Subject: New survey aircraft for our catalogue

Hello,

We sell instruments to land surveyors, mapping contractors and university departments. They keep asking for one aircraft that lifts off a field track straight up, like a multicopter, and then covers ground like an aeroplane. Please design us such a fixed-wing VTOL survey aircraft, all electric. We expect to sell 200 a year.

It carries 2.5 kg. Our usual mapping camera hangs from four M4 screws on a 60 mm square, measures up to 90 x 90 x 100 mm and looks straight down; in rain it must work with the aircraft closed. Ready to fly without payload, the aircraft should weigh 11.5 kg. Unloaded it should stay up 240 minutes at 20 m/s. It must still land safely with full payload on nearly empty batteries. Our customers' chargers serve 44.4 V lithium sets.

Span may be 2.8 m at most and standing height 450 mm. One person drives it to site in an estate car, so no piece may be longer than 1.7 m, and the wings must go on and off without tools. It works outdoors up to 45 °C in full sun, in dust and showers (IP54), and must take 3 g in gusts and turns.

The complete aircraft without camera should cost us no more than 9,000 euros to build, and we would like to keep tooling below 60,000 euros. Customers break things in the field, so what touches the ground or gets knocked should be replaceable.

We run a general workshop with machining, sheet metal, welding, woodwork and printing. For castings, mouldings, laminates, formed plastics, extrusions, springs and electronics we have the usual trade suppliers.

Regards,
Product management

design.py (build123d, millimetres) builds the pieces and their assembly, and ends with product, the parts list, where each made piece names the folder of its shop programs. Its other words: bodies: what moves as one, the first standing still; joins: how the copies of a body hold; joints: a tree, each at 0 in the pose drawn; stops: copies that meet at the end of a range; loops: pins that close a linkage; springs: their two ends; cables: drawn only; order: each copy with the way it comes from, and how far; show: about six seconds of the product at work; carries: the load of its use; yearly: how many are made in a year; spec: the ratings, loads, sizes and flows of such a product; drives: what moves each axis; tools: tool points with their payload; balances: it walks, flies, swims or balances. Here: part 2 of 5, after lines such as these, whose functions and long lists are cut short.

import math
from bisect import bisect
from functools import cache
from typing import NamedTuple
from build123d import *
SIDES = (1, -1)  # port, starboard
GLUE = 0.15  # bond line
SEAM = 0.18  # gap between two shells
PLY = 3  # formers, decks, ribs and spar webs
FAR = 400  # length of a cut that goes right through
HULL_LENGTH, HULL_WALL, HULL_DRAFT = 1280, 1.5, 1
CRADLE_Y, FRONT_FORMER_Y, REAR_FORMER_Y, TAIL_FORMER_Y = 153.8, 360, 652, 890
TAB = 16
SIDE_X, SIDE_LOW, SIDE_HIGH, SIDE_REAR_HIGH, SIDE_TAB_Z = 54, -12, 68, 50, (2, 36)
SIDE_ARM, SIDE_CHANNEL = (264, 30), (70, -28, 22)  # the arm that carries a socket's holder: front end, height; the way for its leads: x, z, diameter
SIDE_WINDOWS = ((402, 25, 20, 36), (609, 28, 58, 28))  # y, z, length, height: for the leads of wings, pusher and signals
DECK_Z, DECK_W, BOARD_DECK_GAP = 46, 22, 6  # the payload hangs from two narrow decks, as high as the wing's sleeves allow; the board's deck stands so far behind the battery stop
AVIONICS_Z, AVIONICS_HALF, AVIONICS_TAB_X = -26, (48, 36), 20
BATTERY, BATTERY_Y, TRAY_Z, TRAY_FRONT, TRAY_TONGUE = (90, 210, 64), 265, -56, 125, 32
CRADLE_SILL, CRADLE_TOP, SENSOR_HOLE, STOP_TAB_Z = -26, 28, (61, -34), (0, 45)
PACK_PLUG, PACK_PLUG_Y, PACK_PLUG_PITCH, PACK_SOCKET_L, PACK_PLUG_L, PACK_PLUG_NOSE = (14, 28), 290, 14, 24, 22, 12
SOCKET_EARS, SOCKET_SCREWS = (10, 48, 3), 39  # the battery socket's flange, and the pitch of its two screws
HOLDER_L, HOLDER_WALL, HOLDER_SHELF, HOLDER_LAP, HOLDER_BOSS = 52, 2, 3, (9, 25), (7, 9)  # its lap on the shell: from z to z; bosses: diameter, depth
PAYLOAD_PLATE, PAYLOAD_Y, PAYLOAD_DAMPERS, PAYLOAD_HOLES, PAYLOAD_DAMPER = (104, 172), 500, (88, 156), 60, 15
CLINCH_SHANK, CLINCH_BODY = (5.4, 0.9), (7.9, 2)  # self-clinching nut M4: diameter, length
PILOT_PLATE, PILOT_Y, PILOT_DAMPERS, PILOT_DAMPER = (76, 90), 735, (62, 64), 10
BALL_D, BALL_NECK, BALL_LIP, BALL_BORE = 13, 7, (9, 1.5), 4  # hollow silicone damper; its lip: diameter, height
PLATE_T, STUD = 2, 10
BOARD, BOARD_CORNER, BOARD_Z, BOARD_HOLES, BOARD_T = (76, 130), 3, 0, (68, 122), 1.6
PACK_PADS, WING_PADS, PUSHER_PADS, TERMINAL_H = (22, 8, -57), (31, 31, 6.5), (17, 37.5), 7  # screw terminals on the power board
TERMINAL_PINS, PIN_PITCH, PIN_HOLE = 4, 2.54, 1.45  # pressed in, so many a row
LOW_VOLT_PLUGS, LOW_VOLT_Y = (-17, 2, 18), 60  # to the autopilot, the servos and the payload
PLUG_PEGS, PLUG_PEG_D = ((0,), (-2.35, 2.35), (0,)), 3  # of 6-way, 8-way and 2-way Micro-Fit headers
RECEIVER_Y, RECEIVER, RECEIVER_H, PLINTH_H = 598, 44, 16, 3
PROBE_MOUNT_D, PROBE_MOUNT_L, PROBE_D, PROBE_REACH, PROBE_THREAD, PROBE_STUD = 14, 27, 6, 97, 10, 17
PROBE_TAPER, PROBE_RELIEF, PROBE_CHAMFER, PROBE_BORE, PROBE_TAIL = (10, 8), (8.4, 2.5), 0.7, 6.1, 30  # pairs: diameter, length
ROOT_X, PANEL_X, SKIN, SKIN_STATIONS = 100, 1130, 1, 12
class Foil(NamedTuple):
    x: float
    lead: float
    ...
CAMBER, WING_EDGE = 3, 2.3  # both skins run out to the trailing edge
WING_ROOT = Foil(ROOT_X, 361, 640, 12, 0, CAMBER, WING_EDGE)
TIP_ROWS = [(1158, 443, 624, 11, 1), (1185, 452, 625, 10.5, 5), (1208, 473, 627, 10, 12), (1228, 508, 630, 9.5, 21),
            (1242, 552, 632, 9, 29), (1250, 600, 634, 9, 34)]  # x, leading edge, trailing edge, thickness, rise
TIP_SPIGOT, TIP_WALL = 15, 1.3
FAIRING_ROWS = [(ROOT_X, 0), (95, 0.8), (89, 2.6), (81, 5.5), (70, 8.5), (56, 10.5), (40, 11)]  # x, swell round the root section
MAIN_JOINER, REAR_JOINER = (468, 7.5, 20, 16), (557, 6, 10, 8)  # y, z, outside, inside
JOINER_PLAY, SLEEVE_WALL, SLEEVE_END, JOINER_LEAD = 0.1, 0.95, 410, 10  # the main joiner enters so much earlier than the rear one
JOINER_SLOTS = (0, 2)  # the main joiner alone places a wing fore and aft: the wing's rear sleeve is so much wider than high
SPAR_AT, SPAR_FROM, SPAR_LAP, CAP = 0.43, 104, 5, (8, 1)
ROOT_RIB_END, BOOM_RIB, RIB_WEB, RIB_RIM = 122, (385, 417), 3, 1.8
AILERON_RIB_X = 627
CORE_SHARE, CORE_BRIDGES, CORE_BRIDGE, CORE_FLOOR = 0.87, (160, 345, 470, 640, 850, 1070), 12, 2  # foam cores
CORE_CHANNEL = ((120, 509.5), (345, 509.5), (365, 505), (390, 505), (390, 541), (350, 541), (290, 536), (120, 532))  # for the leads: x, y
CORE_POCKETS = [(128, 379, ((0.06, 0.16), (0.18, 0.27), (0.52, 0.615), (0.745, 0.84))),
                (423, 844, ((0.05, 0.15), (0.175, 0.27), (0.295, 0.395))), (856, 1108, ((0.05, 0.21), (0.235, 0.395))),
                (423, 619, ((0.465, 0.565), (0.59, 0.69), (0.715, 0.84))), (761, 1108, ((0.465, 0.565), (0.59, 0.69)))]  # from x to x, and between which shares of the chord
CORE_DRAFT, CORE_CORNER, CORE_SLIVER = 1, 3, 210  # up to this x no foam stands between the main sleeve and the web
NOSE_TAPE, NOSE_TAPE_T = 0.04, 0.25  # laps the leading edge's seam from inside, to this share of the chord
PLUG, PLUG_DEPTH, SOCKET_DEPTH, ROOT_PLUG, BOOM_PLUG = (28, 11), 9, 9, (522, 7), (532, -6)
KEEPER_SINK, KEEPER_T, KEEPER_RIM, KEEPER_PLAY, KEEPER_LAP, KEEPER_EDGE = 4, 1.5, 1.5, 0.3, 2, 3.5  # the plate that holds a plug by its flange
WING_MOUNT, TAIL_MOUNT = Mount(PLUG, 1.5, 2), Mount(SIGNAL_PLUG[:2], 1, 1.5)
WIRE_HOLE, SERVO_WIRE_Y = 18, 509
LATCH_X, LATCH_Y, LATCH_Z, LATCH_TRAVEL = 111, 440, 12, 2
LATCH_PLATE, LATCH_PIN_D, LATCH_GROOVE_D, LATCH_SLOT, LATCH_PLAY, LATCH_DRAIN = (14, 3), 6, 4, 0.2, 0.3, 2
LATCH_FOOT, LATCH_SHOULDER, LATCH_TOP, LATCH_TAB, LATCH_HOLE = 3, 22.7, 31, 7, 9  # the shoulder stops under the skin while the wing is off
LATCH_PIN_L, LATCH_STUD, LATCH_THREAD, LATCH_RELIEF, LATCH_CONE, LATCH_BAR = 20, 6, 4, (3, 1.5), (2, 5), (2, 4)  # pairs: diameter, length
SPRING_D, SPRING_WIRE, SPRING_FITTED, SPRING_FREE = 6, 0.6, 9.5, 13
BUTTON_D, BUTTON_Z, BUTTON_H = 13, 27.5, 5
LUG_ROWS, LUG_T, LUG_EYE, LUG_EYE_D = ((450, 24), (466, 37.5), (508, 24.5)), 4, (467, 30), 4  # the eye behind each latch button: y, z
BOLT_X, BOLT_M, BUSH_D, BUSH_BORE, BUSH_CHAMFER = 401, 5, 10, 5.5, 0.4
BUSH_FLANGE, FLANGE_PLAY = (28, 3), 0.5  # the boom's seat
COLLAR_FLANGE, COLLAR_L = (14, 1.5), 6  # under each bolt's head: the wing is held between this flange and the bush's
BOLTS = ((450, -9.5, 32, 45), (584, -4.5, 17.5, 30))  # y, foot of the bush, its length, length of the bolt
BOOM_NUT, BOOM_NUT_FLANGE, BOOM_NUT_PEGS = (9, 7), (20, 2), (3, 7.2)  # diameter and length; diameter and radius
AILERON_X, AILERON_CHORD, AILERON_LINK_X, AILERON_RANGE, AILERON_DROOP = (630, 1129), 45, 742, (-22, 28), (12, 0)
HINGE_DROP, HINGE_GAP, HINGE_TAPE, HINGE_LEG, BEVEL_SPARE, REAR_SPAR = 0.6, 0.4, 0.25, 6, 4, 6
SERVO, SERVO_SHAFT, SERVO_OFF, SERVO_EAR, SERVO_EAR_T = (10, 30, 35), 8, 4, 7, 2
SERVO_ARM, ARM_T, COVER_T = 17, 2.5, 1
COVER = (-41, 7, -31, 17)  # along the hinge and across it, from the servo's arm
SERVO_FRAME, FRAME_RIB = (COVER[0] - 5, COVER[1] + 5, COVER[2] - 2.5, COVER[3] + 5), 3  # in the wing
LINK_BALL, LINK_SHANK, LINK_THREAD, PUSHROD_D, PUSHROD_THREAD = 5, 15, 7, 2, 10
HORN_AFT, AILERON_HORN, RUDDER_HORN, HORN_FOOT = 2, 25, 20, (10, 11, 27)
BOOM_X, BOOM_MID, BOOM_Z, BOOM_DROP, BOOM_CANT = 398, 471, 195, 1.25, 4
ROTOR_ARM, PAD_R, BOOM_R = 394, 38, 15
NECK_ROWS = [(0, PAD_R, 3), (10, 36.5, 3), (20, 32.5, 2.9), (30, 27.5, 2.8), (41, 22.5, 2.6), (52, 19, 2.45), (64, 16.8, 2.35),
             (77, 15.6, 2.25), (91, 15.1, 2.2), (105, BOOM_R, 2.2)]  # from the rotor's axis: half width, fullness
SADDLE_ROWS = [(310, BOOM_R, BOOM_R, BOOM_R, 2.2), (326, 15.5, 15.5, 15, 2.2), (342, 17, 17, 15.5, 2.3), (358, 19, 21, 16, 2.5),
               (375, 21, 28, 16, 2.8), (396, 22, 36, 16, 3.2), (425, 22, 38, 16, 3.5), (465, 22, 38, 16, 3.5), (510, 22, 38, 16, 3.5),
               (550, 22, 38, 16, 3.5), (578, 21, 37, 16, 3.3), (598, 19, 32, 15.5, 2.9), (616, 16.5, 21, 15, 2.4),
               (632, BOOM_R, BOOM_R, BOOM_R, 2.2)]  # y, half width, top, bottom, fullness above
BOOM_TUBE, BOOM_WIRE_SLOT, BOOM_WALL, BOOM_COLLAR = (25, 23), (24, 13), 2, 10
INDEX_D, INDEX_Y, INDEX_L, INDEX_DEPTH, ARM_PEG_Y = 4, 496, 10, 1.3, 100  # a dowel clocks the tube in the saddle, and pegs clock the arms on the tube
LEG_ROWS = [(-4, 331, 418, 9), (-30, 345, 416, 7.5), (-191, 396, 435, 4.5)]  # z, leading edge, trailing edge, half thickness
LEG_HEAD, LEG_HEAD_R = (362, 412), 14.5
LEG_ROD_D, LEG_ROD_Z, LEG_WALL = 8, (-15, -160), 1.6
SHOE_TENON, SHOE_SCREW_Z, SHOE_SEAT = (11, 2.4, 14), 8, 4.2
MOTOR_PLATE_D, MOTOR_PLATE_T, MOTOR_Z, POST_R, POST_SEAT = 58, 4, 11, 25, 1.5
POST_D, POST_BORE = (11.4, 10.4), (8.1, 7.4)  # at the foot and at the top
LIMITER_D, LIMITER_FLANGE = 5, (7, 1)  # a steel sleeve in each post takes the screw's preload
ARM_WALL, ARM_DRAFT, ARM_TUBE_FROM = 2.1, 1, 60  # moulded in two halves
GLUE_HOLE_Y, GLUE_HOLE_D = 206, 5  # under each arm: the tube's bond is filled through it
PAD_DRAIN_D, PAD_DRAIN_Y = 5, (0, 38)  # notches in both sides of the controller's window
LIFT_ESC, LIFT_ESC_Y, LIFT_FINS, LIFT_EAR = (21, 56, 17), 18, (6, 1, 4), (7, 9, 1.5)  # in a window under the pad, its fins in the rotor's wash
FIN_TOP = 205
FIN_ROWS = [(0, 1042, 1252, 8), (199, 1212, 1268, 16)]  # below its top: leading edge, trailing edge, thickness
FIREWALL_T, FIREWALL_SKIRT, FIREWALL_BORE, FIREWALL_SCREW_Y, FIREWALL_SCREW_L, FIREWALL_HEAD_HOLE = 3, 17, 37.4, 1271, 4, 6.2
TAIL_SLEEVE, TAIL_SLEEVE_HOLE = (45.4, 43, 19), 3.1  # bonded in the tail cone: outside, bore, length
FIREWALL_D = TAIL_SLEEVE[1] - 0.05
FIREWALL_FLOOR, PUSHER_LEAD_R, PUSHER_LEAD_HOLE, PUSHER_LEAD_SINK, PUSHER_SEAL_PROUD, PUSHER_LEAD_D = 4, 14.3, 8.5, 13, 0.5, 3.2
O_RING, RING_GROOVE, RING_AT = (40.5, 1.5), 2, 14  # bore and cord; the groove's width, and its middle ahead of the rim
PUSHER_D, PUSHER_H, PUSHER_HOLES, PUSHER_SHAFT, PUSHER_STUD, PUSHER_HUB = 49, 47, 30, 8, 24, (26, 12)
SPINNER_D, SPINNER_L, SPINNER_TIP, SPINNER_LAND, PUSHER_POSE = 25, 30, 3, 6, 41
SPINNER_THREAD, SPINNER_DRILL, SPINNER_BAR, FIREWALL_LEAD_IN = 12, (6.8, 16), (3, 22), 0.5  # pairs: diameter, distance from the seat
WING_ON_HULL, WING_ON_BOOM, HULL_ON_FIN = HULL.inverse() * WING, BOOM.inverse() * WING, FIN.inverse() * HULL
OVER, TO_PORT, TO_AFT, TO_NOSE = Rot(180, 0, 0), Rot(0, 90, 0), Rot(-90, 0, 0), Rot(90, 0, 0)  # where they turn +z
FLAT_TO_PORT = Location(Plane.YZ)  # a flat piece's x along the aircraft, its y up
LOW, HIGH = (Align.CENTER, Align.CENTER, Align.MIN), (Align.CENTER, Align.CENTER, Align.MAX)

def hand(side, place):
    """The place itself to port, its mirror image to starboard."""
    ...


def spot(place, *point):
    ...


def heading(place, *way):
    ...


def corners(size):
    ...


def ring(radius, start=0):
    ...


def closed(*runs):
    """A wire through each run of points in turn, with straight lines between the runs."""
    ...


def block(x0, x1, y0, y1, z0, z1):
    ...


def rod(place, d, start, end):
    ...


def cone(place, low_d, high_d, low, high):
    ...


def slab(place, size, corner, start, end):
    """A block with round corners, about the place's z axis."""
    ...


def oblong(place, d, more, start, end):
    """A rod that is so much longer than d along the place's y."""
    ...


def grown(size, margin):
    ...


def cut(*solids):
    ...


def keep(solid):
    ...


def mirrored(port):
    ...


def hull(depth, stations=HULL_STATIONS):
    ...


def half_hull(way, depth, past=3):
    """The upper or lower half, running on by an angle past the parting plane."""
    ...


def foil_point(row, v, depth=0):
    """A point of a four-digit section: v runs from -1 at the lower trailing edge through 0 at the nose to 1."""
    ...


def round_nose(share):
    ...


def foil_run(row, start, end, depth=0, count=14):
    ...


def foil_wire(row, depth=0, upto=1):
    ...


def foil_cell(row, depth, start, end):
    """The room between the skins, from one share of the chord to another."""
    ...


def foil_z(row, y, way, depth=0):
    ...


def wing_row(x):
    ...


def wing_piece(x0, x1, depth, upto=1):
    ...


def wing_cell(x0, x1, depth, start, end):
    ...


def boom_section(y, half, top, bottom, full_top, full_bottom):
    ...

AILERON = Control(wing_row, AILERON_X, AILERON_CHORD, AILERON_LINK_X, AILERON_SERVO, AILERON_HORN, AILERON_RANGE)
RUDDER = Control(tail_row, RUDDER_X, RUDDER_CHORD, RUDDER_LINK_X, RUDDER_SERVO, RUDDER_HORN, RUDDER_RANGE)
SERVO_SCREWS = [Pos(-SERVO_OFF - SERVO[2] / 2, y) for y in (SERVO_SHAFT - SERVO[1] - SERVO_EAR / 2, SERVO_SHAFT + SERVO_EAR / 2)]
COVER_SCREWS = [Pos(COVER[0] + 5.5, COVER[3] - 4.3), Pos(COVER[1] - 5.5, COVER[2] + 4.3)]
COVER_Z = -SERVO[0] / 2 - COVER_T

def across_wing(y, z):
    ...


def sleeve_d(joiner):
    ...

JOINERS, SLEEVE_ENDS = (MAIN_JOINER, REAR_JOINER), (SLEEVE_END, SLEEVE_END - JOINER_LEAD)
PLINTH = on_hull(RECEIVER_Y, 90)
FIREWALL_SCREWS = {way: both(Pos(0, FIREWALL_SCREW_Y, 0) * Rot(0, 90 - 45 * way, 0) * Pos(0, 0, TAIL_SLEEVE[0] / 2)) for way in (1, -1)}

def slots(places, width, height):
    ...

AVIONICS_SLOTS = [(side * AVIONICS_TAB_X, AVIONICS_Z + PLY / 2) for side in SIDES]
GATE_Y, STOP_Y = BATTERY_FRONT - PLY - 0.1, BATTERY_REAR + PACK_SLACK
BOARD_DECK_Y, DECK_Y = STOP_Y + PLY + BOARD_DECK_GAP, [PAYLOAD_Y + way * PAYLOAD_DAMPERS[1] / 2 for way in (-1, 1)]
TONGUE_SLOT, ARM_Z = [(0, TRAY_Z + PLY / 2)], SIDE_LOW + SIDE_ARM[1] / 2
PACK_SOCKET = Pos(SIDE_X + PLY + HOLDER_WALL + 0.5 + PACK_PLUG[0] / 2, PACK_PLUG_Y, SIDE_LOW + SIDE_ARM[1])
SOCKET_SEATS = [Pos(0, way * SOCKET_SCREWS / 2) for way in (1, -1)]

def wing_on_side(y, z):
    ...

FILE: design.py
def make_side_plate():
    front, rear = FRONT_FORMER_Y + PLY, REAR_FORMER_Y
    with BuildPart() as plate:
        with BuildSketch():
            Polygon((front, SIDE_LOW), (rear, SIDE_LOW), (rear, SIDE_REAR_HIGH), (wing_on_side(*ROOT_PLUG)[0], SIDE_HIGH), (front, SIDE_HIGH), align=None)
            with Locations(*((y, z) for y in (front - PLY / 2, rear + PLY / 2) for z in SIDE_TAB_Z)):
                Rectangle(PLY, TAB)
            with Locations((SIDE_ARM[0], ARM_Z)):
                Rectangle(front - SIDE_ARM[0], SIDE_ARM[1], align=(Align.MIN, Align.CENTER))
            slots([(y, DECK_Z + PLY / 2) for y in DECK_Y], TAB, PLY)
            slots([(y + PLY / 2, z) for y in (STOP_Y, BOARD_DECK_Y) for z in STOP_TAB_Z], PLY, TAB)
            for joiner in JOINERS:
                with Locations(wing_on_side(*joiner[:2])):
                    Circle(sleeve_d(joiner) / 2 + GLUE, mode=Mode.SUBTRACT)
            for y, z, *window in SIDE_WINDOWS:
                with Locations((y, z)):
                    RectangleRounded(*window, 5, mode=Mode.SUBTRACT)
        extrude(amount=PLY)
    return plate.part


def make_payload_deck():
    """One ahead of the wing's sleeves and one behind them, so that 120 stay free from the payload plate to the window's glass."""
    with BuildPart() as deck:
        with BuildSketch():
            Rectangle(2 * SIDE_X, DECK_W)
            Rectangle(2 * (SIDE_X + PLY), TAB)
            with GridLocations(PAYLOAD_DAMPERS[0], 0, 2, 1):
                Circle(4.5 / 2, mode=Mode.SUBTRACT)
        extrude(amount=PLY)
    return deck.part


def make_board_deck():
    """The power board stands upright on it, parts aft: near the packs, far from the compass, and in reach from the belly."""
    half, foot = BOARD[0] / 2 + 2, BOARD_Z - BOARD[1] / 2 - 2
    with BuildPart() as deck:
        with BuildSketch():
            Polygon((-half, foot), (half, foot), (SIDE_X, SIDE_LOW), (SIDE_X, SIDE_HIGH), (-SIDE_X, SIDE_HIGH), (-SIDE_X, SIDE_LOW), align=None)
            with Locations(*((0, z) for z in STOP_TAB_Z)):
                Rectangle(2 * (SIDE_X + PLY), TAB)
            with Locations((0, BOARD_Z)):
                RectangleRounded(BOARD[0] - 8, BOARD[1] - 26, 10, mode=Mode.SUBTRACT)
                with Locations(*corners(BOARD_HOLES)):
                    Circle(3.4 / 2, mode=Mode.SUBTRACT)
        extrude(amount=PLY)
    return deck.part


@cache
def make_port_socket_holder():
    """A shelf from the side plate's arm to the shell, bonded to both, so that a pull on the battery's plug twists neither"""
    inner, top = SIDE_X + PLY + GLUE, PACK_SOCKET.position.Z - SOCKET_EARS[2]
    ends, ears = (PACK_PLUG_Y - HOLDER_L / 2, PACK_PLUG_Y + HOLDER_L / 2), PACK_SOCKET * Pos(0, 0, -SOCKET_EARS[2])
    with BuildPart() as holder:
        add(block(inner, FAR, *ends, *HOLDER_LAP))
        cut(half_hull(1, HULL_WALL + GLUE + HOLDER_WALL))
        add([block(inner, FAR, *ends, top - HOLDER_SHELF, top), block(inner, inner + HOLDER_WALL, *ends, top - TAB, top)])
        keep(hull(HULL_WALL + GLUE))
        add([rod(ears * at, HOLDER_BOSS[0], -HOLDER_BOSS[1], 0) for at in SOCKET_SEATS])
        cut(slab(ears, grown(PACK_PLUG, 0.3), 0.3, -PACK_SOCKET_L, 1), *(rod(ears * at, 2.3, -HOLDER_BOSS[1] - 1, 1) for at in SOCKET_SEATS))
    return holder.part


def make_starboard_socket_holder():
    return mirrored(make_port_socket_holder())


def make_avionics_deck():
    front, rear = REAR_FORMER_Y + PLY, TAIL_FORMER_Y
    with BuildPart() as deck:
        with BuildSketch():
            Polygon((-AVIONICS_HALF[0], front), (AVIONICS_HALF[0], front), (AVIONICS_HALF[1], rear), (-AVIONICS_HALF[1], rear), align=None)
            with Locations(*((x, y) for x, _ in AVIONICS_SLOTS for y in (front - PLY / 2, rear + PLY / 2))):
                Rectangle(TAB, PLY)
            with Locations((0, PILOT_Y)):
                RectangleRounded(40, 116, 10, mode=Mode.SUBTRACT)
                with Locations(*corners(PILOT_DAMPERS)):
                    Circle(BALL_NECK / 2, mode=Mode.SUBTRACT)
        extrude(amount=PLY)
    return deck.part


def make_battery_tray():
    with BuildPart() as tray:
        with BuildSketch():
            with Locations((0, BATTERY_Y)):
                Rectangle(*BATTERY[:2])
            with Locations((0, TRAY_FRONT)):
                Rectangle(TRAY_TONGUE, STOP_Y + PLY - TRAY_FRONT, align=(Align.CENTER, Align.MIN))
            with Locations(*((0, y) for y in (BATTERY_Y - 50, BATTERY_Y - 5, BATTERY_Y + 40))):
                SlotOverall(60, 28, mode=Mode.SUBTRACT)
        extrude(amount=PLY)
    return tray.part


def damped_plate(size, dampers, damper_hole, nuts=()):
    with BuildPart() as plate:
        with BuildSketch():
            RectangleRounded(*size, 7)
            with Locations(*corners(dampers)):
                Circle(damper_hole / 2, mode=Mode.SUBTRACT)
            Circle(size[0] / 4.5, mode=Mode.SUBTRACT)
            if nuts:
                with Locations(*nuts):
                    Circle(CLINCH_SHANK[0] / 2, mode=Mode.SUBTRACT)
                with Locations((0, 58), (0, -58)):
                    RectangleRounded(58, 32, 8, mode=Mode.SUBTRACT)
        extrude(amount=PLATE_T)
    return plate.part


PAYLOAD_NUTS = corners((PAYLOAD_HOLES, PAYLOAD_HOLES))


def make_payload_plate():
    return damped_plate(PAYLOAD_PLATE, PAYLOAD_DAMPERS, 4.5, PAYLOAD_NUTS)


def make_autopilot_plate():
    return damped_plate(PILOT_PLATE, PILOT_DAMPERS, BALL_NECK)


PACK_TERMINALS = [(x, PACK_PADS[2]) for x in (PACK_PADS[0], PACK_PADS[1], -PACK_PADS[1], -PACK_PADS[0])]
OUTLET_TERMINALS = [*((side * WING_PADS[0], WING_PADS[1] - pole * WING_PADS[2]) for side in (1, -1) for pole in (1, -1)), *((pole * PUSHER_PADS[0], PUSHER_PADS[1]) for pole in (1, -1))]


def make_power_board():
    with BuildPart() as board:
        with BuildSketch():
            RectangleRounded(*BOARD, BOARD_CORNER)
            with Locations(*corners(BOARD_HOLES)):
                Circle(3.2 / 2, mode=Mode.SUBTRACT)
            with Locations(*PACK_TERMINALS, *OUTLET_TERMINALS), GridLocations(PIN_PITCH, PIN_PITCH, TERMINAL_PINS, TERMINAL_PINS):
                Circle(PIN_HOLE / 2, mode=Mode.SUBTRACT)
            with Locations(*((x + peg, LOW_VOLT_Y) for x, pegs in zip(LOW_VOLT_PLUGS, PLUG_PEGS) for peg in pegs)):
                Circle(PLUG_PEG_D / 2, mode=Mode.SUBTRACT)
        extrude(amount=BOARD_T)
    return board.part


def make_receiver_plinth():
    with BuildPart() as plinth:
        with BuildSketch(Plane.XY.offset(PLINTH_H)):
            RectangleRounded(RECEIVER + 2, RECEIVER + 2, 13)
        extrude(amount=-12)
        cut(PLINTH.inverse() * half_hull(1, -GLUE))
        Hole(4)
    return plinth.part


def make_probe_mount():
    with BuildPart() as mount:
        with BuildSketch(Plane.XZ):
            r, stud, bore, neck = PROBE_MOUNT_D / 2, PROBE_THREAD / 2, PROBE_BORE / 2, PROBE_RELIEF[0] / 2
            Polygon((bore, -PROBE_STUD), (stud - PROBE_CHAMFER, -PROBE_STUD), (stud, PROBE_CHAMFER - PROBE_STUD), (stud, -PROBE_RELIEF[1]), (neck, -PROBE_RELIEF[1]), (neck, 0),
                    (r, 0), (r, PROBE_MOUNT_L - PROBE_TAPER[1]), (PROBE_TAPER[0] / 2, PROBE_MOUNT_L), (bore, PROBE_MOUNT_L), align=None)
        revolve(axis=Axis.Z)
    return mount.part


def plug_pocket(place, start, end, size=grown(PLUG, GLUE)):
    return place * block(-size[0] / 2, size[0] / 2, -size[1] / 2, size[1] / 2, start, end)


def keeper_screws(mount):
    return [Pos(way * mount.pitch / 2, 0, KEEPER_T - KEEPER_SINK) for way in (1, -1)]


def mount_room(place, mount):
    """The plug's pocket, the keeper's recess, and the pilot holes of its screws."""
    length, width = grown(mount.keeper, GLUE)
    return [plug_pocket(place, -PLUG_DEPTH - 0.05, 5, grown(mount.flange, mount.play)), oblong(place * Rot(0, 0, 90), width, length - width, -KEEPER_SINK, 5),
            *(rod(place * at, 1.7, -8, 0) for at in keeper_screws(mount))]


def keeper(mount):
    with BuildPart() as plate:
        with BuildSketch():
            SlotOverall(*mount.keeper)
            RectangleRounded(*grown(mount.body, mount.play), 0.75, mode=Mode.SUBTRACT)
            with GridLocations(mount.pitch, 0, 2, 1):
                Circle(1.2, mode=Mode.SUBTRACT)
        extrude(amount=KEEPER_T)
    return plate.part


def make_wing_plug_keeper():
    return keeper(WING_MOUNT)


def make_tail_plug_keeper():
    return keeper(TAIL_MOUNT)


ROOT_PLUG_PLACE = Pos(ROOT_X + SEAM / 2, *ROOT_PLUG) * FLAT_TO_PORT
LATCH_PIN = Pos(ROOT_X, LATCH_Y, LATCH_Z) * TO_PORT


@cache
def make_port_fairing():
    hollow = [Solid.make_loft([foil_cell(WING_ROOT._replace(x=x), 2, *shares) for x in (30, ROOT_X - 2)]) for shares in ((0.03, 0.25), (0.45, 0.51), (0.75, 0.88))]
    with BuildPart() as fairing:
        add(Solid.make_loft([foil_wire(WING_ROOT._replace(x=x, trail=WING_ROOT.trail + 3 * swell), -swell) for x, swell in FAIRING_ROWS]))
        cut(WING_ON_HULL.inverse() * half_hull(1, -GLUE))
        cut(*(room - plug_pocket(ROOT_PLUG_PLACE, -PLUG_DEPTH - 3.5, 1, WING_MOUNT.keeper) for room in hollow))
        cut(*(rod(across_wing(*joiner[:2]), sleeve_d(joiner) + 2 * GLUE, 0, FAR) for joiner in JOINERS))
        cut(*mount_room(ROOT_PLUG_PLACE, WING_MOUNT), rod(across_wing(*ROOT_PLUG), WIRE_HOLE, 0, ROOT_X - PLUG_DEPTH + 1))
        cut(rod(LATCH_PIN, 5, -9, 1))
    return fairing.part


def make_starboard_fairing():
    return mirrored(make_port_fairing())


PUSHER_LEAD = Rot(0, 0, 45) * Pos(PUSHER_LEAD_R, 0, 0) * Rot(0, 0, -45)
FIREWALL_SEAT = FIREWALL_T - FIREWALL_FLOOR  # of the motor's screws


def make_firewall():
    with BuildPart() as firewall:
        Cylinder(PUSHER_D / 2, FIREWALL_T, align=LOW)
        Cylinder(FIREWALL_D / 2, FIREWALL_SKIRT, align=HIGH)
        chamfer(firewall.edges().group_by(Axis.Z)[0], FIREWALL_LEAD_IN)
        cut(rod(Pos(), FIREWALL_BORE, -FIREWALL_SKIRT, FIREWALL_SEAT))
        cut(rod(Pos(0, 0, -RING_AT), PUSHER_D, -RING_GROOVE / 2, RING_GROOVE / 2) - rod(Pos(), O_RING[0], -FIREWALL_SKIRT, 0))
        with Locations(PUSHER_LEAD * Pos(0, 0, FIREWALL_T)):
            CounterSinkHole(PUSHER_LEAD_HOLE / 2, PUSHER_LEAD_SINK / 2, counter_sink_angle=90)
        with Locations(*ring(PUSHER_HOLES / 2)):
            Hole(4.5 / 2)
        cut(*(rod(place, 3, -6, 1) for place in FIREWALL_TAPS))
    return firewall.part


FIREWALL = Pos(0, HULL_LENGTH + SEAM / 2, 0) * TO_AFT
FIREWALL_TAPS = [FIREWALL.inverse() * place for way in (1, -1) for place in FIREWALL_SCREWS[way]]


def make_firewall_sleeve():
    """Bonded to both shells over 2700 mm2. The screws' heads pass through the skin and clamp it to the firewall's skirt, metal on metal"""
    outside, bore, length = TAIL_SLEEVE
    with BuildPart() as sleeve_:
        Cylinder(outside / 2, length, align=HIGH)
        Hole(bore / 2)
        chamfer(sleeve_.edges().group_by(Axis.Z)[-1].sort_by(SortBy.RADIUS)[0], FIREWALL_LEAD_IN)
        cut(*(rod(place, TAIL_SLEEVE_HOLE, -4, 1) for place in FIREWALL_TAPS))
    return sleeve_.part


def make_spinner():
    with BuildPart() as spinner:
        with BuildSketch(Plane.XZ):
            with BuildLine():
                Polyline((SPINNER_TIP / 2, SPINNER_L), (0, SPINNER_L), (0, 0), (SPINNER_D / 2, 0), (SPINNER_D / 2, SPINNER_LAND))
                TangentArc((SPINNER_D / 2, SPINNER_LAND), (SPINNER_TIP / 2, SPINNER_L), tangent=(0, 1))
            make_face()
        revolve(axis=Axis.Z)
        cut(rod(Pos(), PUSHER_SHAFT, 0, SPINNER_THREAD), rod(Pos(), SPINNER_DRILL[0], 0, SPINNER_DRILL[1]))
        cut(rod(Pos(0, 0, SPINNER_BAR[1]) * TO_PORT, SPINNER_BAR[0], -SPINNER_D, SPINNER_D))  # for a tommy bar
    return spinner.part


# ---------------------------------------------------------------- wings

def spar_line(way, depth):
    """Frame on the spar, depth under the upper or lower skin: x along it, z square to the skin."""
    v = way * round_nose(SPAR_AT)
    a, b = (foil_point(wing_row(x), v, depth) for x in (SPAR_FROM, PANEL_X - TIP_SPIGOT - 1))
    middle = wing_row(PANEL_X / 2)
    outward = foil_point(middle, v) - foil_point(middle, v, 1)
    along = (b - a).normalized()
    return Location(Plane(a, along, outward - along * outward.dot(along))), (b - a).length


CAP_DEPTH = SKIN + GLUE
WEB_DEPTH = CAP_DEPTH + CAP[1] + GLUE
SPAR_LENGTH = round(spar_line(1, CAP_DEPTH)[1])
CAPS = [spar_line(way, CAP_DEPTH)[0] * Pos(SPAR_LENGTH / 2, 0, -CAP[1] / 2) for way in (1, -1)]


def spar_y(x):
    return wing_row(x).lead + SPAR_AT * (wing_row(x).trail - wing_row(x).lead)


SPAR_SWEEP = math.degrees(math.atan2(spar_y(PANEL_X) - spar_y(ROOT_X), PANEL_X - ROOT_X))
SPAR = Pos(SPAR_FROM, spar_y(SPAR_FROM), 0) * Rot(0, 0, SPAR_SWEEP)
AILERON_CUT = AILERON.hinge * block(AILERON.start, AILERON.end + 20, -HINGE_GAP, FAR, -50, 50)
BOOM_PLUG_PLACE = Pos(BOLT_X, *BOOM_PLUG) * Rot(0, 0, 90)


def spar_room(floor):
    caps = [place * block(-SPAR_LENGTH / 2 - 0.3, SPAR_LENGTH, -CAP[0] / 2 - 0.3, CAP[0] / 2 + 0.3, -CAP[1] / 2 - GLUE, 5) for place in CAPS]
    return [*caps, SPAR * block(-0.3, SPAR_LENGTH, -PLY / 2 - GLUE, PLY / 2 + GLUE, floor, 50)]


def skin_line(x, way, depth):
    """From the rim at the leading edge to the trailing edge."""
    points = foil_run(wing_row(x), 0, way, depth, 18)
    return [Vector(x, points[0].Y, way * SEAM / 2), *points[1:]]

def skin_holes(way):
    """Drilled in the upper skin, routed in the lower."""
    return [(BOLT_X, y, (COLLAR_FLANGE if way > 0 else BUSH_FLANGE)[0] + FLANGE_PLAY) for y, *_ in BOLTS] + [(LATCH_X, LATCH_Y, LATCH_HOLE)] * (way > 0)


def skin_windows():
    """In the lower skin: place, size and corner radius."""
    centre = spot(AILERON.servo, (COVER[0] + COVER[1]) / 2, (COVER[2] + COVER[3]) / 2, COVER_Z)
    along = heading(AILERON.hinge, 1, 0, 0)
    return [(Pos(centre.X, centre.Y) * Rot(0, 0, math.degrees(math.atan2(along.Y, along.X))), COVER[1] - COVER[0] + 1, COVER[3] - COVER[2] + 1, 3),
            (Pos(BOLT_X, BOOM_PLUG[0]), PLUG[1] + 3, PLUG[0] + 3, 2)]


@cache
def wing_skin(way):
    stations = [ROOT_X + SEAM + (PANEL_X - ROOT_X - SEAM) * k / SKIN_STATIONS for k in range(SKIN_STATIONS + 1)]
    with BuildPart() as skin:
        add(Solid.make_loft([closed(skin_line(x, way, 0), skin_line(x, way, SKIN)[::-1]) for x in stations]))
        cut(AILERON_CUT)
        cut(*(rod(Pos(x, y), d, -50, 50) for x, y, d in skin_holes(way)))
        for place, *window in skin_windows() if way < 0 else ():
            with BuildSketch(Plane(place)):
                RectangleRounded(*window)
            extrude(amount=-20, mode=Mode.SUBTRACT)
    return skin.part


def make_port_upper_skin():
    return wing_skin(1)


def make_port_lower_skin():
    return wing_skin(-1)


def make_starboard_upper_skin():
    return mirrored(wing_skin(1))


def make_starboard_lower_skin():
    return mirrored(wing_skin(-1))


@cache
def make_port_wing_tip():
    """A piece of its own, bonded into the skins"""
    rows = [wing_row(PANEL_X + SEAM), *(Foil(*row, CAMBER, 1.6) for row in TIP_ROWS)]
    with BuildPart() as tip:
        add(Solid.make_loft([foil_wire(row) for row in rows]))
        add(wing_piece(PANEL_X - TIP_SPIGOT, PANEL_X + 2, SKIN + GLUE, 0.7))
        cut(Solid.make_loft([foil_cell(row, TIP_WALL, 0.05, 0.85) for row in (wing_row(PANEL_X + 3), *rows[1:5])]))
        cut(wing_cell(PANEL_X - TIP_SPIGOT - 1, PANEL_X + 5, SKIN + GLUE + TIP_WALL, 0.07, 0.66))
    return tip.part


def make_starboard_wing_tip():
    return mirrored(make_port_wing_tip())


def sleeve_bosses():
    return [oblong(across_wing(*joiner[:2]), sleeve_d(joiner) + 5, more, 0, PANEL_X) for joiner, more in zip(JOINERS, JOINER_SLOTS)]


def sleeve_bores():
    return [oblong(across_wing(*joiner[:2]), sleeve_d(joiner) + 2 * GLUE, more, 0, end + 0.2) for joiner, more, end in zip(JOINERS, JOINER_SLOTS, SLEEVE_ENDS)]


SPRING_SEAT = LATCH_FOOT - SPRING_FITTED


@cache
def make_port_root_rib():
    half_y, half_x = (size / 2 + LATCH_SLOT for size in LATCH_PLATE)
    bosses = [*sleeve_bosses(), SPAR * block(-5, 30, -6, 6, -50, 50), block(0, LATCH_X + 6, LATCH_Y - 10, LATCH_Y + 10, -50, 50),
              block(0, ROOT_X + SOCKET_DEPTH + 2, ROOT_PLUG[0] - 16.5, ROOT_PLUG[0] + 16.5, -50, 50)]
    with BuildPart() as rib:
        add(wing_piece(ROOT_X + SEAM, ROOT_RIB_END, SKIN + GLUE, 0.95))
        cut(wing_cell(ROOT_X + RIB_WEB, ROOT_RIB_END + 1, SKIN + GLUE + RIB_RIM, 0.025, 0.84).cut(*bosses))
        cut(*sleeve_bores(), *spar_room(-50), block(SPAR_FROM - 1, FAR, MAIN_JOINER[0], spar_y(SPAR_FROM), MAIN_JOINER[1] - 5, MAIN_JOINER[1] + 5))
        cut(plug_pocket(ROOT_PLUG_PLACE, -1, SOCKET_DEPTH + 0.05), plug_pocket(ROOT_PLUG_PLACE, 0, 20) & block(0, FAR, ROOT_PLUG[0] - 11, ROOT_PLUG[0] + 11, -50, 50))
        cut(block(LATCH_X - half_x, LATCH_X + half_x, LATCH_Y - half_y, LATCH_Y + half_y, LATCH_FOOT - LATCH_TRAVEL, 50))
        cut(rod(Pos(LATCH_X, LATCH_Y), SPRING_D + 0.8, SPRING_SEAT, 50), rod(LATCH_PIN, LATCH_PIN_D + 0.8, -1, 30))
        cut(rod(across_wing(LATCH_Y, SPRING_SEAT + 1.2), LATCH_DRAIN, 0, LATCH_X))
    return rib.part


def make_starboard_root_rib():
    return mirrored(make_port_root_rib())


@cache
def make_port_boom_rib():
    bosses = [*sleeve_bosses(), SPAR * block(0, SPAR_LENGTH, -6, 6, -50, 50), *(rod(Pos(BOLT_X, y), BUSH_FLANGE[0] + 3, -50, foot + 6) + rod(Pos(BOLT_X, y), BUSH_D + 8, foot, 50) for y, foot, *_ in BOLTS),
              block(BOLT_X - 8, FAR * 2, BOOM_PLUG[0] - 16.5, BOOM_PLUG[0] + 16.5, -50, 50)]
    with BuildPart() as rib:
        add(wing_piece(*BOOM_RIB, SKIN + GLUE, 0.93))
        cut(wing_cell(BOOM_RIB[0] - 1, BOOM_RIB[1] - RIB_WEB, SKIN + GLUE + RIB_RIM, 0.025, 0.76).cut(*bosses))
        cut(*sleeve_bores(), *spar_room(SPAR_LAP))
        for y, foot, length, _ in BOLTS:
            add(rod(Pos(BOLT_X, y), COLLAR_FLANGE[0], 5, foot + length))  # stands through the skin, a level seat for the collar
            cut(rod(Pos(BOLT_X, y), BUSH_D + 2 * GLUE, -50, 50), rod(Pos(BOLT_X, y), BUSH_FLANGE[0] + FLANGE_PLAY, -50, foot + BUSH_FLANGE[1] + 0.05))
        cut(plug_pocket(BOOM_PLUG_PLACE, -10, SOCKET_DEPTH + 0.05))
        cut(block(BOOM_RIB[0] - 1, BOLT_X + PLUG[1] / 2, BOOM_PLUG[0] - 11, BOOM_PLUG[0] + 11, BOOM_PLUG[1] + SOCKET_DEPTH - 1, 50))  # the leads bend inboard here
        cut(rod(across_wing(SERVO_WIRE_Y, ROOT_PLUG[1]), 7, 0, PANEL_X))
    return rib.part


def make_starboard_boom_rib():
    return mirrored(make_port_boom_rib())


def rear_spar_front(x):
    return wing_row(x).trail - AILERON_CHORD - HINGE_GAP - REAR_SPAR - GLUE


def rib_place(side, x):
    return Pos(side * x - PLY / 2, 0, 0) * FLAT_TO_PORT


def make_aileron_rib():
    """Closes the inner end of the aileron's bay."""
    row = wing_row(AILERON_RIB_X + PLY / 2)._replace(x=0)
    with BuildPart() as rib:
        with BuildSketch():
            add(Face(FLAT_TO_PORT.inverse() * foil_wire(row, SKIN + GLUE, 0.94)))
            with Locations((rear_spar_front(AILERON_RIB_X) + 0.5, 0)):
                Rectangle(FAR, FAR, align=(Align.MAX, Align.CENTER), mode=Mode.SUBTRACT)
        extrude(amount=PLY, dir=(0, 0, 1))
    return rib.part


CORES = {"inner": (ROOT_RIB_END + 0.3, BOOM_RIB[0] - 0.3), "outer": (BOOM_RIB[1] + 0.3, PANEL_X - TIP_SPIGOT - 0.3)}


def prism(points, low, high):
    return Solid.extrude(Face(Wire.make_polygon([(x, y, low) for x, y in points])), (0, 0, high - low))


def along_spar(x):
    return (x - SPAR_FROM) / math.cos(math.radians(SPAR_SWEEP))


def sleeve_grooves(bay):
    """Open upward, in the inner core."""
    x0, x1 = CORES[bay]
    widths = [(joiner[:2], sleeve_d(joiner) + 2 * GLUE, more) for joiner, more in zip(JOINERS, JOINER_SLOTS) if x0 < SLEEVE_END]
    return [oblong(across_wing(y, z), d, more, x0, x1) + block(x0, x1, y - (d + more) / 2, y + (d + more) / 2, z, 30) for (y, z), d, more in widths]


def core_pockets(bay):
    """Between the webs and the bridges, narrowest in the chord plane."""
    stretches = [([x0, *(x + way * CORE_BRIDGE / 2 for x in CORE_BRIDGES if x0 < x < x1 for way in (-1, 1)), x1], lanes) for x0, x1, lanes in CORE_POCKETS if CORES[bay][0] < x0 < CORES[bay][1]]
    with BuildPart() as pockets:
        with BuildSketch() as outlines:
            for stops_, lanes in stretches:
                for inner, outer in zip(map(wing_row, stops_[::2]), map(wing_row, stops_[1::2])):
                    for front, rear in lanes:
                        Polygon(*((row.x, row.lead + share * (row.trail - row.lead)) for row, share in ((inner, front), (outer, front), (outer, rear), (inner, rear))), align=None)
            fillet(outlines.vertices(), CORE_CORNER)
        extrude(amount=30, both=True, taper=-CORE_DRAFT)
    return pockets.part


@cache
def core_blank(bay):
    """With its pockets, the web's slot, which bridges cross under the half laps, and the ways for the cables."""
    x0, x1 = CORES[bay]
    bridges = [SPAR * block(along_spar(x) - CORE_BRIDGE / 2, along_spar(x) + CORE_BRIDGE / 2, -10, 10, -50, SPAR_LAP - GLUE) for x in CORE_BRIDGES]
    *caps, web = spar_room(-50)
    with BuildPart() as core:
        add(wing_piece(x0, x1, SKIN + GLUE, CORE_SHARE))
        cut(*caps, web.cut(*bridges), core_pockets(bay))
        if bay == "inner":
            cut(prism(CORE_CHANNEL, CORE_FLOOR, 50))
            cut(prism([(ROOT_X, MAIN_JOINER[0]), (CORE_SLIVER, MAIN_JOINER[0]), *((x, spar_y(x)) for x in (CORE_SLIVER, ROOT_X))], CORE_FLOOR / 2, 50))
        else:
            start, servo = AILERON_RIB_X - PLY / 2 - 0.3, AILERON.servo.position
            cut(prism([(start, rear_spar_front(start)), (PANEL_X, rear_spar_front(PANEL_X)), (PANEL_X, 2 * FAR), (start, 2 * FAR)], -50, 50))
            inner, outer = servo.X + SERVO_FRAME[0] - 1.5, servo.X + SERVO_FRAME[1] + 1.5
            cut(prism([(inner, spar_y(inner)), (outer, spar_y(outer)), (outer, 2 * FAR), (inner, 2 * FAR)], -50, 50))
            cut(prism([(x, y + way * 5) for way, ends in ((-1, SERVO_WAY), (1, SERVO_WAY[::-1])) for x, y in ends], CORE_FLOOR, 50))
            cut(block(SERVO_WAY[1][0] - 8, inner + 1, SERVO_WAY[1][1] - 7, SERVO_WAY[1][1] + 7, -50, 50))  # for the servo's plug
    return core.part


SERVO_WAY = ((BOOM_RIB[1], SERVO_WIRE_Y), (680, 536))


def core(bay):
    with BuildPart() as foam:
        add(core_blank(bay))
        cut(*sleeve_grooves(bay))
    return foam.part


def make_port_inner_core():
    return core("inner")


def make_port_outer_core():
    return core("outer")


def make_starboard_inner_core():
    return mirrored(core("inner"))


def make_starboard_outer_core():
    return mirrored(core("outer"))


@cache
def nose_tape(bay):
    """Laid round the core's nose and bonded to both skins"""
    v = round_nose(NOSE_TAPE)
    with BuildPart() as tape:
        add(Solid.make_loft([closed(foil_run(wing_row(x), -v, v, SKIN + 0.05), foil_run(wing_row(x), v, -v, SKIN + 0.05 + NOSE_TAPE_T)) for x in CORES[bay]], ruled=True))
    return tape.part


def web_place(side):
    return hand(side, SPAR * Pos(SPAR_LENGTH / 2, 0, 0)) * Rot(0, 0, 90 - 90 * side) * Pos(-SPAR_LENGTH / 2, PLY / 2, 0) * TO_NOSE


def make_spar_web():
    ends = ((0, SPAR_FROM), (SPAR_LENGTH, SPAR_FROM + SPAR_LENGTH * math.cos(math.radians(SPAR_SWEEP))))
    lower, upper = ([(s, foil_z(wing_row(x), spar_y(x), way, WEB_DEPTH)) for s, x in ends] for way in (-1, 1))
    with BuildPart() as web:
        with BuildSketch():
            Polygon(*lower, *upper[::-1], align=None)
            for x0, x1 in (BOOM_RIB, *((x - CORE_BRIDGE / 2, x + CORE_BRIDGE / 2) for x in CORE_BRIDGES)):
                with Locations((along_spar((x0 + x1) / 2), SPAR_LAP + GLUE)):
                    Rectangle(x1 - x0 + 0.5, FAR, align=(Align.CENTER, Align.MAX), mode=Mode.SUBTRACT)
        extrude(amount=PLY)
    return web.part


AILERON_MID = (AILERON.start + AILERON.end) / 2
AILERON_LENGTH = round(AILERON.end - AILERON.start) - 2


def aileron_section():
    """Corners of the sawn strip, aft of and above the hinge line; the nose is bevelled for the throw downward."""
    top, low = (lambda y, way=way: AILERON.skin(AILERON_MID, y, way) for way in (1, -1))
    foot = HINGE_GAP - low(8) * math.tan(math.radians(AILERON.bevel))
    points = [(HINGE_GAP, top(0)), (HINGE_GAP, 0), (foot, low(8)), (AILERON_CHORD, low(AILERON_CHORD)), (AILERON_CHORD, top(AILERON_CHORD))]
    return [(round(y, 1), round(z, 1)) for y, z in points]


def rear_spar_section():
    ends, front = (AILERON.start, AILERON_MID, AILERON.end), -HINGE_GAP - REAR_SPAR
    inside = lambda y, way: way * (min(way * AILERON.skin(x, y, way) for x in ends) - SKIN - 0.1)
    return [(round(y, 1), round(inside(y, way), 2)) for y, way in ((front, -1), (-HINGE_GAP, -1), (-HINGE_GAP, 1), (front, 1))]


def strip(section):
    with BuildPart() as sawn:
        with BuildSketch(Plane.YZ):
            Polygon(*section, align=None)
        extrude(amount=AILERON_LENGTH / 2, both=True)
    return sawn.part


def make_aileron():
    return strip(aileron_section())


def make_rear_spar():
    return strip(rear_spar_section())


def hinge_tape(control, angle, length):
    """Folded in the hinge gap: one leg on the fixed edge, one on the bevel."""
    out = [spot(Rot(-angle, 0, 0) * Pos(0, HINGE_GAP, 0) * Rot(control.bevel, 0, 0), 0, -t, -s) for t, s in ((0.05, 0.2), (0.05, HINGE_LEG), (0.05 + HINGE_TAPE, HINGE_LEG), (0.05 + HINGE_TAPE, 0.45))]
    fixed = 0.05 - HINGE_GAP
    with BuildPart() as tape:
        with BuildSketch(Plane.YZ):
            Polygon((fixed + HINGE_TAPE, -0.5), (fixed + HINGE_TAPE, -HINGE_LEG), (fixed, -HINGE_LEG), (fixed, -0.1), *((p.Y, p.Z) for p in out), align=None)
        extrude(amount=length / 2, both=True)
    return tape.part


def make_port_aileron_hinge():
    return hinge_tape(AILERON, AILERON_DROOP[0], AILERON_LENGTH - 10)


def make_starboard_aileron_hinge():
    return hinge_tape(AILERON, AILERON_DROOP[1], AILERON_LENGTH - 10)


def horn(control, underside):
    """Its foot is bonded under the surface; underside gives that face's height."""
    width, front, rear = HORN_FOOT
    seat = [(y, underside(y) - 0.1) for y in (front, rear)]
    with BuildPart() as piece:
        with BuildSketch(Plane.YZ):
            Polygon(*seat, *((y, z - 1.5) for y, z in seat[::-1]), align=None)
        extrude(amount=width / 2, both=True)
        with BuildSketch(Plane.YZ):
            Polygon((front, seat[0][1] - 1), (rear - 2, seat[1][1] - 1.2), (HORN_AFT + 2.2, -control.horn - 2.7), (HORN_AFT - 2.6, -control.horn + 2.3), align=None)
            with Locations((HORN_AFT, -control.horn)):
                Circle(3.6)
                Circle(1.1, mode=Mode.SUBTRACT)
        extrude(amount=ARM_T / 2, both=True)
    return piece.part


def make_aileron_horn():
    (y0, z0), (y1, z1) = aileron_section()[2:4]
    return horn(AILERON, lambda y: z0 + (z1 - z0) * (y - y0) / (y1 - y0))


def make_ruddervator_horn():
    return horn(RUDDER, lambda y: RUDDER.skin(0, y, -1) - 0.1)


def servo_pocket(place):
    """Room for the servo, its ears, arm, lead and cover, and the pilot holes of their screws."""
    half, front, inboard = SERVO[0] / 2, SERVO_SHAFT - SERVO[1], -SERVO_OFF - SERVO[2]
    rooms = [block(inboard - 0.3, COVER[1] - 1, front - 0.3, SERVO_SHAFT + 0.3, -20, half + 0.3),
             block(COVER[0] - 0.3, COVER[1] + 0.3, COVER[2] - 0.3, COVER[3] + 0.3, -20, -half),
             block(inboard + 10, -SERVO_OFF - 10, COVER[2] + 1.7, COVER[3] - 1.7, -20, SERVO_EAR_T / 2),
             block(-SERVO_OFF, COVER[1] - 1, front, 14, -20, 1), block(inboard - 12, inboard, front + 8, front + 22, -3.5, 3.5),
             *(rod(at, 1.7, -half, half + 1) for at in SERVO_SCREWS), *(rod(at, 1.7, -half - 1, 2) for at in COVER_SCREWS)]
    return [place * room for room in rooms]


@cache
def make_port_servo_frame():
    """Three ribs on its roof are bonded to the upper skin, and leave 23 of it free"""
    inner, outer, front, rear = SERVO_FRAME
    with BuildPart() as frame:
        add(AILERON.servo * block(*SERVO_FRAME, -10, SERVO[0] / 2 + 2))
        add([AILERON.servo * block(inner, outer, y, y + FRAME_RIB, 0, 30) for y in (front, (front + rear - FRAME_RIB) / 2, rear - FRAME_RIB)])
        keep(wing_piece(AILERON_X[0], PANEL_X, SKIN + GLUE, 0.9))
        cut(*servo_pocket(AILERON.servo))
    return frame.part


def make_starboard_servo_frame():
    return mirrored(make_port_servo_frame())


def make_servo_cover():
    with BuildPart() as cover:
        with BuildSketch():
            with Locations((COVER[0], COVER[2])):
                RectangleRounded(COVER[1] - COVER[0], COVER[3] - COVER[2], 3, align=Align.MIN)
            RectangleRounded(ARM_T + 1.5, 25, 1.5, mode=Mode.SUBTRACT)
            with Locations(*COVER_SCREWS):
                Circle(1.2, mode=Mode.SUBTRACT)
        extrude(amount=COVER_T / 2, both=True)
    return cover.part


def pushrod(control):
    with BuildPart() as piece:
        Cylinder(PUSHROD_D / 2, control.pushrod, align=LOW)
    return piece.part


def make_aileron_pushrod():
    return pushrod(AILERON)


def make_ruddervator_pushrod():
    return pushrod(RUDDER)


LATCH_LIFT = (LATCH_PIN_D + 0.4 - LATCH_GROOVE_D) / 2  # the plate's hole stands this far above the pin while it is latched


def make_latch_plate():
    with BuildPart() as plate:
        with BuildSketch():
            for width, low, high in ((LATCH_PLATE[0], LATCH_FOOT, LATCH_SHOULDER), (LATCH_TAB, LATCH_SHOULDER, LATCH_TOP), (3, LATCH_FOOT - 4, LATCH_FOOT)):
                with Locations((0, (low + high) / 2)):
                    Rectangle(width, high - low)
            with Locations((0, LATCH_Z + LATCH_LIFT + LATCH_TRAVEL / 2)):  # the pin is free from half the travel to its end
                SlotOverall(LATCH_PIN_D + 0.4 + LATCH_TRAVEL, LATCH_PIN_D + 0.4, rotation=90, mode=Mode.SUBTRACT)
        extrude(amount=LATCH_PLATE[1])
    return plate.part


LATCH_GROOVE = tuple(LATCH_X - ROOT_X + way * (LATCH_PLATE[1] / 2 + LATCH_PLAY) for way in (-1, 1))


def make_latch_pin():
    r, groove, stud, neck = LATCH_PIN_D / 2, LATCH_GROOVE_D / 2, LATCH_THREAD / 2, LATCH_RELIEF[0] / 2
    with BuildPart() as pin:
        with BuildSketch(Plane.XZ):
            Polygon((0, -LATCH_STUD), (stud - 0.5, -LATCH_STUD), (stud, 0.5 - LATCH_STUD), (stud, -LATCH_RELIEF[1]), (neck, -LATCH_RELIEF[1]), (neck, 0), (r, 0),
                    (r, LATCH_GROOVE[0]), (groove, LATCH_GROOVE[0]), (groove, LATCH_GROOVE[1]), (r, LATCH_GROOVE[1]),
                    (r, LATCH_PIN_L - LATCH_CONE[1]), (LATCH_CONE[0] / 2, LATCH_PIN_L), (0, LATCH_PIN_L), align=None)
        revolve(axis=Axis.Z)
        cut(rod(Pos(0, 0, LATCH_BAR[1]) * TO_PORT, LATCH_BAR[0], -r, r))  # for a tommy bar
    return pin.part


def make_latch_spring():
    return tube(SPRING_D, SPRING_D - 2 * SPRING_WIRE, SPRING_FITTED)


def make_latch_button():
    with BuildPart() as button:
        Cylinder(BUTTON_D / 2, BUTTON_H, align=LOW)
        fillet(button.edges().group_by(Axis.Z)[-1], 2)
        Box(LATCH_PLATE[1] + 0.3, LATCH_TAB + 0.3, LATCH_TOP - BUTTON_Z + 0.05, align=LOW, mode=Mode.SUBTRACT)
    return button.part


def make_root_lug():
    with BuildPart() as lug:
        with BuildSketch(Plane.YZ) as side:
            Polygon(*LUG_ROWS[::-1], (LUG_ROWS[0][0], 0), (LUG_ROWS[-1][0], 0), align=None)
            fillet(side.vertices().sort_by(Axis.Y)[-1], 12)
            with Locations(LUG_EYE):
                Circle(LUG_EYE_D / 2, mode=Mode.SUBTRACT)
        extrude(amount=LUG_T / 2, both=True)
        cut(Solid.extrude(Face(foil_wire(wing_row(LATCH_X)._replace(x=-LUG_T), -GLUE)), (2 * LUG_T, 0, 0)), block(-LUG_T, LUG_T, 0, 2 * FAR, -50, 10))
    return lug.part


def bush(length):
    with BuildPart() as piece:
        Cylinder(BUSH_D / 2, length, align=LOW)
        Cylinder(BUSH_FLANGE[0] / 2, BUSH_FLANGE[1], align=LOW)
        chamfer([piece.edges().filter_by(GeomType.CIRCLE).sort_by(Axis.Z)[end] for end in (0, -1)], BUSH_CHAMFER)
        Hole(BUSH_BORE / 2)
    return piece.part


def make_front_bush():
    return bush(BOLTS[0][2])


def make_rear_bush():
    return bush(BOLTS[1][2])


def make_bolt_collar():
    with BuildPart() as collar:
        Cylinder(BUSH_D / 2, COLLAR_L, align=LOW)
        Cylinder(COLLAR_FLANGE[0] / 2, COLLAR_FLANGE[1], align=LOW)
        chamfer([collar.edges().filter_by(GeomType.CIRCLE).sort_by(Axis.Z)[end] for end in (0, -1)], BUSH_CHAMFER)
        Hole(BUSH_BORE / 2)
    return collar.part


NUT_PEGS = [Pos(side * BOOM_NUT_PEGS[1], 0) for side in SIDES]


def make_boom_nut():
    """Goes in from the tube's bore, so that its flange lies under the saddle's seat; two pegs keep it from turning"""
    with BuildPart() as tee:
        Cylinder(BOOM_NUT[0] / 2, BOOM_NUT[1], align=LOW)
        Cylinder(BOOM_NUT_FLANGE[0] / 2, BOOM_NUT_FLANGE[1], align=LOW)
        chamfer([tee.edges().filter_by(GeomType.CIRCLE).sort_by(Axis.Z)[end] for end in (0, -1)], BUSH_CHAMFER)
        Hole(BOLT_M / 2)
        with Locations(*NUT_PEGS):
            Hole(BOOM_NUT_PEGS[0] / 2)
    return tee.part


# ---------------------------------------------------------------- booms

ARM_LENGTH = SADDLE_ROWS[0][0] - (BOOM_MID - ROTOR_ARM) - 0.1
ARMS = [Pos(0, BOOM_MID, 0) * Rot(0, 0, turn) * Pos(0, -ROTOR_ARM, 0) for turn in (0, 180)]
BOOM_TUBE_Y = (BOOM_MID - ROTOR_ARM + ARM_TUBE_FROM, BOOM_MID + ROTOR_ARM - ARM_TUBE_FROM)
ARM_PEGS = [Pos(0, ARM_PEG_Y) * turn for turn in (Pos(), OVER)]
INDEX_PIN = Pos(0, INDEX_Y, BOOM_TUBE[0] / 2 - INDEX_DEPTH)
POSTS = ring(POST_R, 45)
MOTOR_SEAT = MOTOR_Z - MOTOR_PLATE_T


def drafted(front, rear):
    """What lies between two ends that lean in from the arm's parting plane."""
    lean = PAD_R * math.tan(math.radians(ARM_DRAFT))
    with BuildPart() as prism:
        with BuildSketch(Plane.YZ):
            Polygon((front, 0), (front + lean, -PAD_R), (rear - lean, -PAD_R), (rear, 0), (rear - lean, PAD_R), (front + lean, PAD_R), align=None)
        extrude(amount=2 * PAD_R, both=True)
    return prism.part


PAD_ROWS = [(-PAD_R * math.cos(a), PAD_R * math.sin(a), BOOM_R * (1 - math.cos(a) ** 3) ** (1 / 3), 2.2 + 0.8 * math.sin(a)) for a in map(math.radians, (10, 18, 27, 37, 47, 57, 68, 79))]
ARM_ROWS = PAD_ROWS + [(y, half, BOOM_R, full) for y, half, full in NECK_ROWS]  # y, half width, half height, fullness
PAD_OPENING = cone(Pos(), MOTOR_PLATE_D + 0.5, MOTOR_PLATE_D + 1, 5, BOOM_R + 1)
EARS = [Pos(0, LIFT_ESC_Y + way * (LIFT_ESC[1] + LIFT_EAR[1]) / 2, -BOOM_R) for way in (1, -1)]
PAD_POSTS = [*(cone(at, *POST_D, -BOOM_R, MOTOR_SEAT) for at in POSTS), *(cone(at, 5.6, 5.2, 0, 7.5) for at in EARS)]
POST_HOLES = [*(cone(at, *POST_BORE, -BOOM_R - 1, POST_SEAT) + cone(at, LIMITER_D + 0.25, LIMITER_D + 0.1, POST_SEAT, MOTOR_SEAT) for at in POSTS),
              *(cone(at, 1.75, 1.65, -1, 7.5) for at in EARS), cone(Pos(0, GLUE_HOLE_Y), GLUE_HOLE_D + 0.2, GLUE_HOLE_D, -BOOM_R - 1, -BOOM_TUBE[1] / 2)]


@cache
def pad_window():
    """For the controller; rain drains through its four notches"""
    with BuildPart() as window:
        for z, margin in ((-BOOM_R - 1, 0.45), (-BOOM_R / 2, 0.2)):
            with BuildSketch(Plane.XY.offset(z)):
                with Locations((0, LIFT_ESC_Y)):
                    RectangleRounded(*grown(LIFT_ESC, margin), 2 + margin)
                with Locations(*((side * LIFT_ESC[0] / 2, y) for side in SIDES for y in PAD_DRAIN_Y)):
                    Circle(PAD_DRAIN_D / 2 + margin)
        loft(ruled=True)
    return window.part


@cache
def arm_outside():
    sections = [boom_section(y, half, high, high, full, full) for y, half, high, full in ARM_ROWS]
    straight = Solid.extrude(Face(sections[-1]), (0, ARM_LENGTH, 0))
    return (Solid.make_loft(sections) + straight) & drafted(PAD_ROWS[0][0] + 0.1, ARM_LENGTH)


@cache
def arm_inside():
    """The room for the speed controller, running out into the tube's seat, where a peg of each shell enters the tube"""
    rows = [(y + ARM_WALL * (y < 0) * -y / PAD_R, half - ARM_WALL, high - ARM_WALL, full) for y, half, high, full in ARM_ROWS[1:-2]]
    rows.append((NECK_ROWS[-2][0], BOOM_TUBE[1] / 2, BOOM_TUBE[1] / 2, 2))
    room = Solid.make_loft([boom_section(y, half, high, high, full, full) for y, half, high, full in rows])
    pegs = [cone(at, INDEX_D - 0.2, INDEX_D - 0.05, BOOM_TUBE[0] / 2 - INDEX_DEPTH, BOOM_R - 1) for at in ARM_PEGS]
    return ((room + rod(TO_AFT * Rot(0, 0, 90), BOOM_TUBE[0] + 2 * GLUE, ARM_TUBE_FROM - 20, FAR)) & drafted(rows[0][0] + 0.1, ARM_LENGTH + 10)).cut(*pegs)


def arm_half(way):
    with BuildPart() as half:
        add(arm_outside())
        keep(block(-FAR, FAR, -FAR, FAR, *sorted((0, way * FAR))))
        cut(arm_inside())
        if way > 0:
            cut(PAD_OPENING)
        else:
            add([post & arm_outside() for post in PAD_POSTS])
            cut(*POST_HOLES, pad_window())
    return half.part


def make_upper_arm_shell():
    return arm_half(1)


def make_lower_arm_shell():
    return arm_half(-1)


def leg_row(z):
    (z0, *a), (z1, *b) = LEG_ROWS[1:]
    return (z, *(p + (q - p) * (z - z0) / (z1 - z0) for p, q in zip(a, b)))


def leg_section(z, lead, trail, half, wall=0):
    return Wire([Edge.make_ellipse((trail - lead) / 2 - 2.5 * wall, half - wall, Plane((0, (lead + trail) / 2, z), (0, 1, 0), (0, 0, 1)))])


def shoe_socket(place):
    """For a shoe's tenon, and its screw across; the place has z up the leg and y aft."""
    with BuildPart() as socket:
        with BuildSketch():
            Ellipse(SHOE_TENON[1] + GLUE, SHOE_TENON[0] + GLUE)
        extrude(amount=SHOE_TENON[2] + 6)
        add(rod(SHOE_SCREW, 2.4, -3, 0))
        add(rod(SHOE_SCREW, 4.6, 0, 3))
    return place * socket.part


SHOE_SCREW = Pos(SHOE_SEAT, 0, SHOE_SCREW_Z) * TO_PORT
LEG_SHOE = Pos(0, (LEG_ROWS[-1][1] + LEG_ROWS[-1][2]) / 2, LEG_ROWS[-1][0])
FIN_SHOE = Pos(0, FIN_ROWS[1][1] + 22, FIN_TOP - FIN_ROWS[1][0])
BOOM_SEATS = [WING_ON_BOOM * Pos(BOLT_X, y, foot) for y, foot, *_ in BOLTS]
LEG_ROD_ENDS = [Vector(0, (lead + trail) / 2, z) for z, lead, trail, _ in map(leg_row, LEG_ROD_Z)]
LEG_ROD = Location(Plane(LEG_ROD_ENDS[1], (1, 0, 0), LEG_ROD_ENDS[0] - LEG_ROD_ENDS[1]))
LEG_ROD_L = round((LEG_ROD_ENDS[0] - LEG_ROD_ENDS[1]).length)


@cache
def saddle_outside(grow=0):
    return Solid.make_loft([boom_section(y, half + grow, top + grow, bottom + grow, full, NECK_ROWS[-1][2]) for y, half, top, bottom, full in SADDLE_ROWS])


def leg_head(play):
    r, front, rear = LEG_HEAD_R + play, LEG_HEAD[0] - play, LEG_HEAD[1] + play
    return block(-r, r, front, rear, -2 * BOOM_R, 0) + rod(TO_AFT, 2 * r, front, rear)

def make_leg():
    """A piece of its own: its head fills a window in the saddle and is bonded round the boom tube"""
    with BuildPart() as leg:
        add(Solid.make_loft([leg_section(*row) for row in LEG_ROWS], ruled=True))
        cut(saddle_outside(0.1) - leg_head(0))
        add(leg_head(0) & saddle_outside())
        cut(rod(TO_AFT, BOOM_TUBE[0] + 2 * GLUE, *BOOM_TUBE_Y))
        room = Solid.make_loft([leg_section(*leg_row(z), LEG_WALL) for z in (LEG_ROWS[1][0] - 5, LEG_ROWS[-1][0] + SHOE_TENON[2] + 3)])
        web = LEG_ROD * block(-BOOM_R, BOOM_R, -LEG_ROD_D / 2 - LEG_WALL, LEG_ROD_D / 2 + LEG_WALL, -LEG_WALL, LEG_ROD_L)
        cut(room - web, shoe_socket(LEG_SHOE), rod(LEG_ROD, LEG_ROD_D + 2 * GLUE, -0.1, FAR))  # a carbon rod is bonded in
    return leg.part
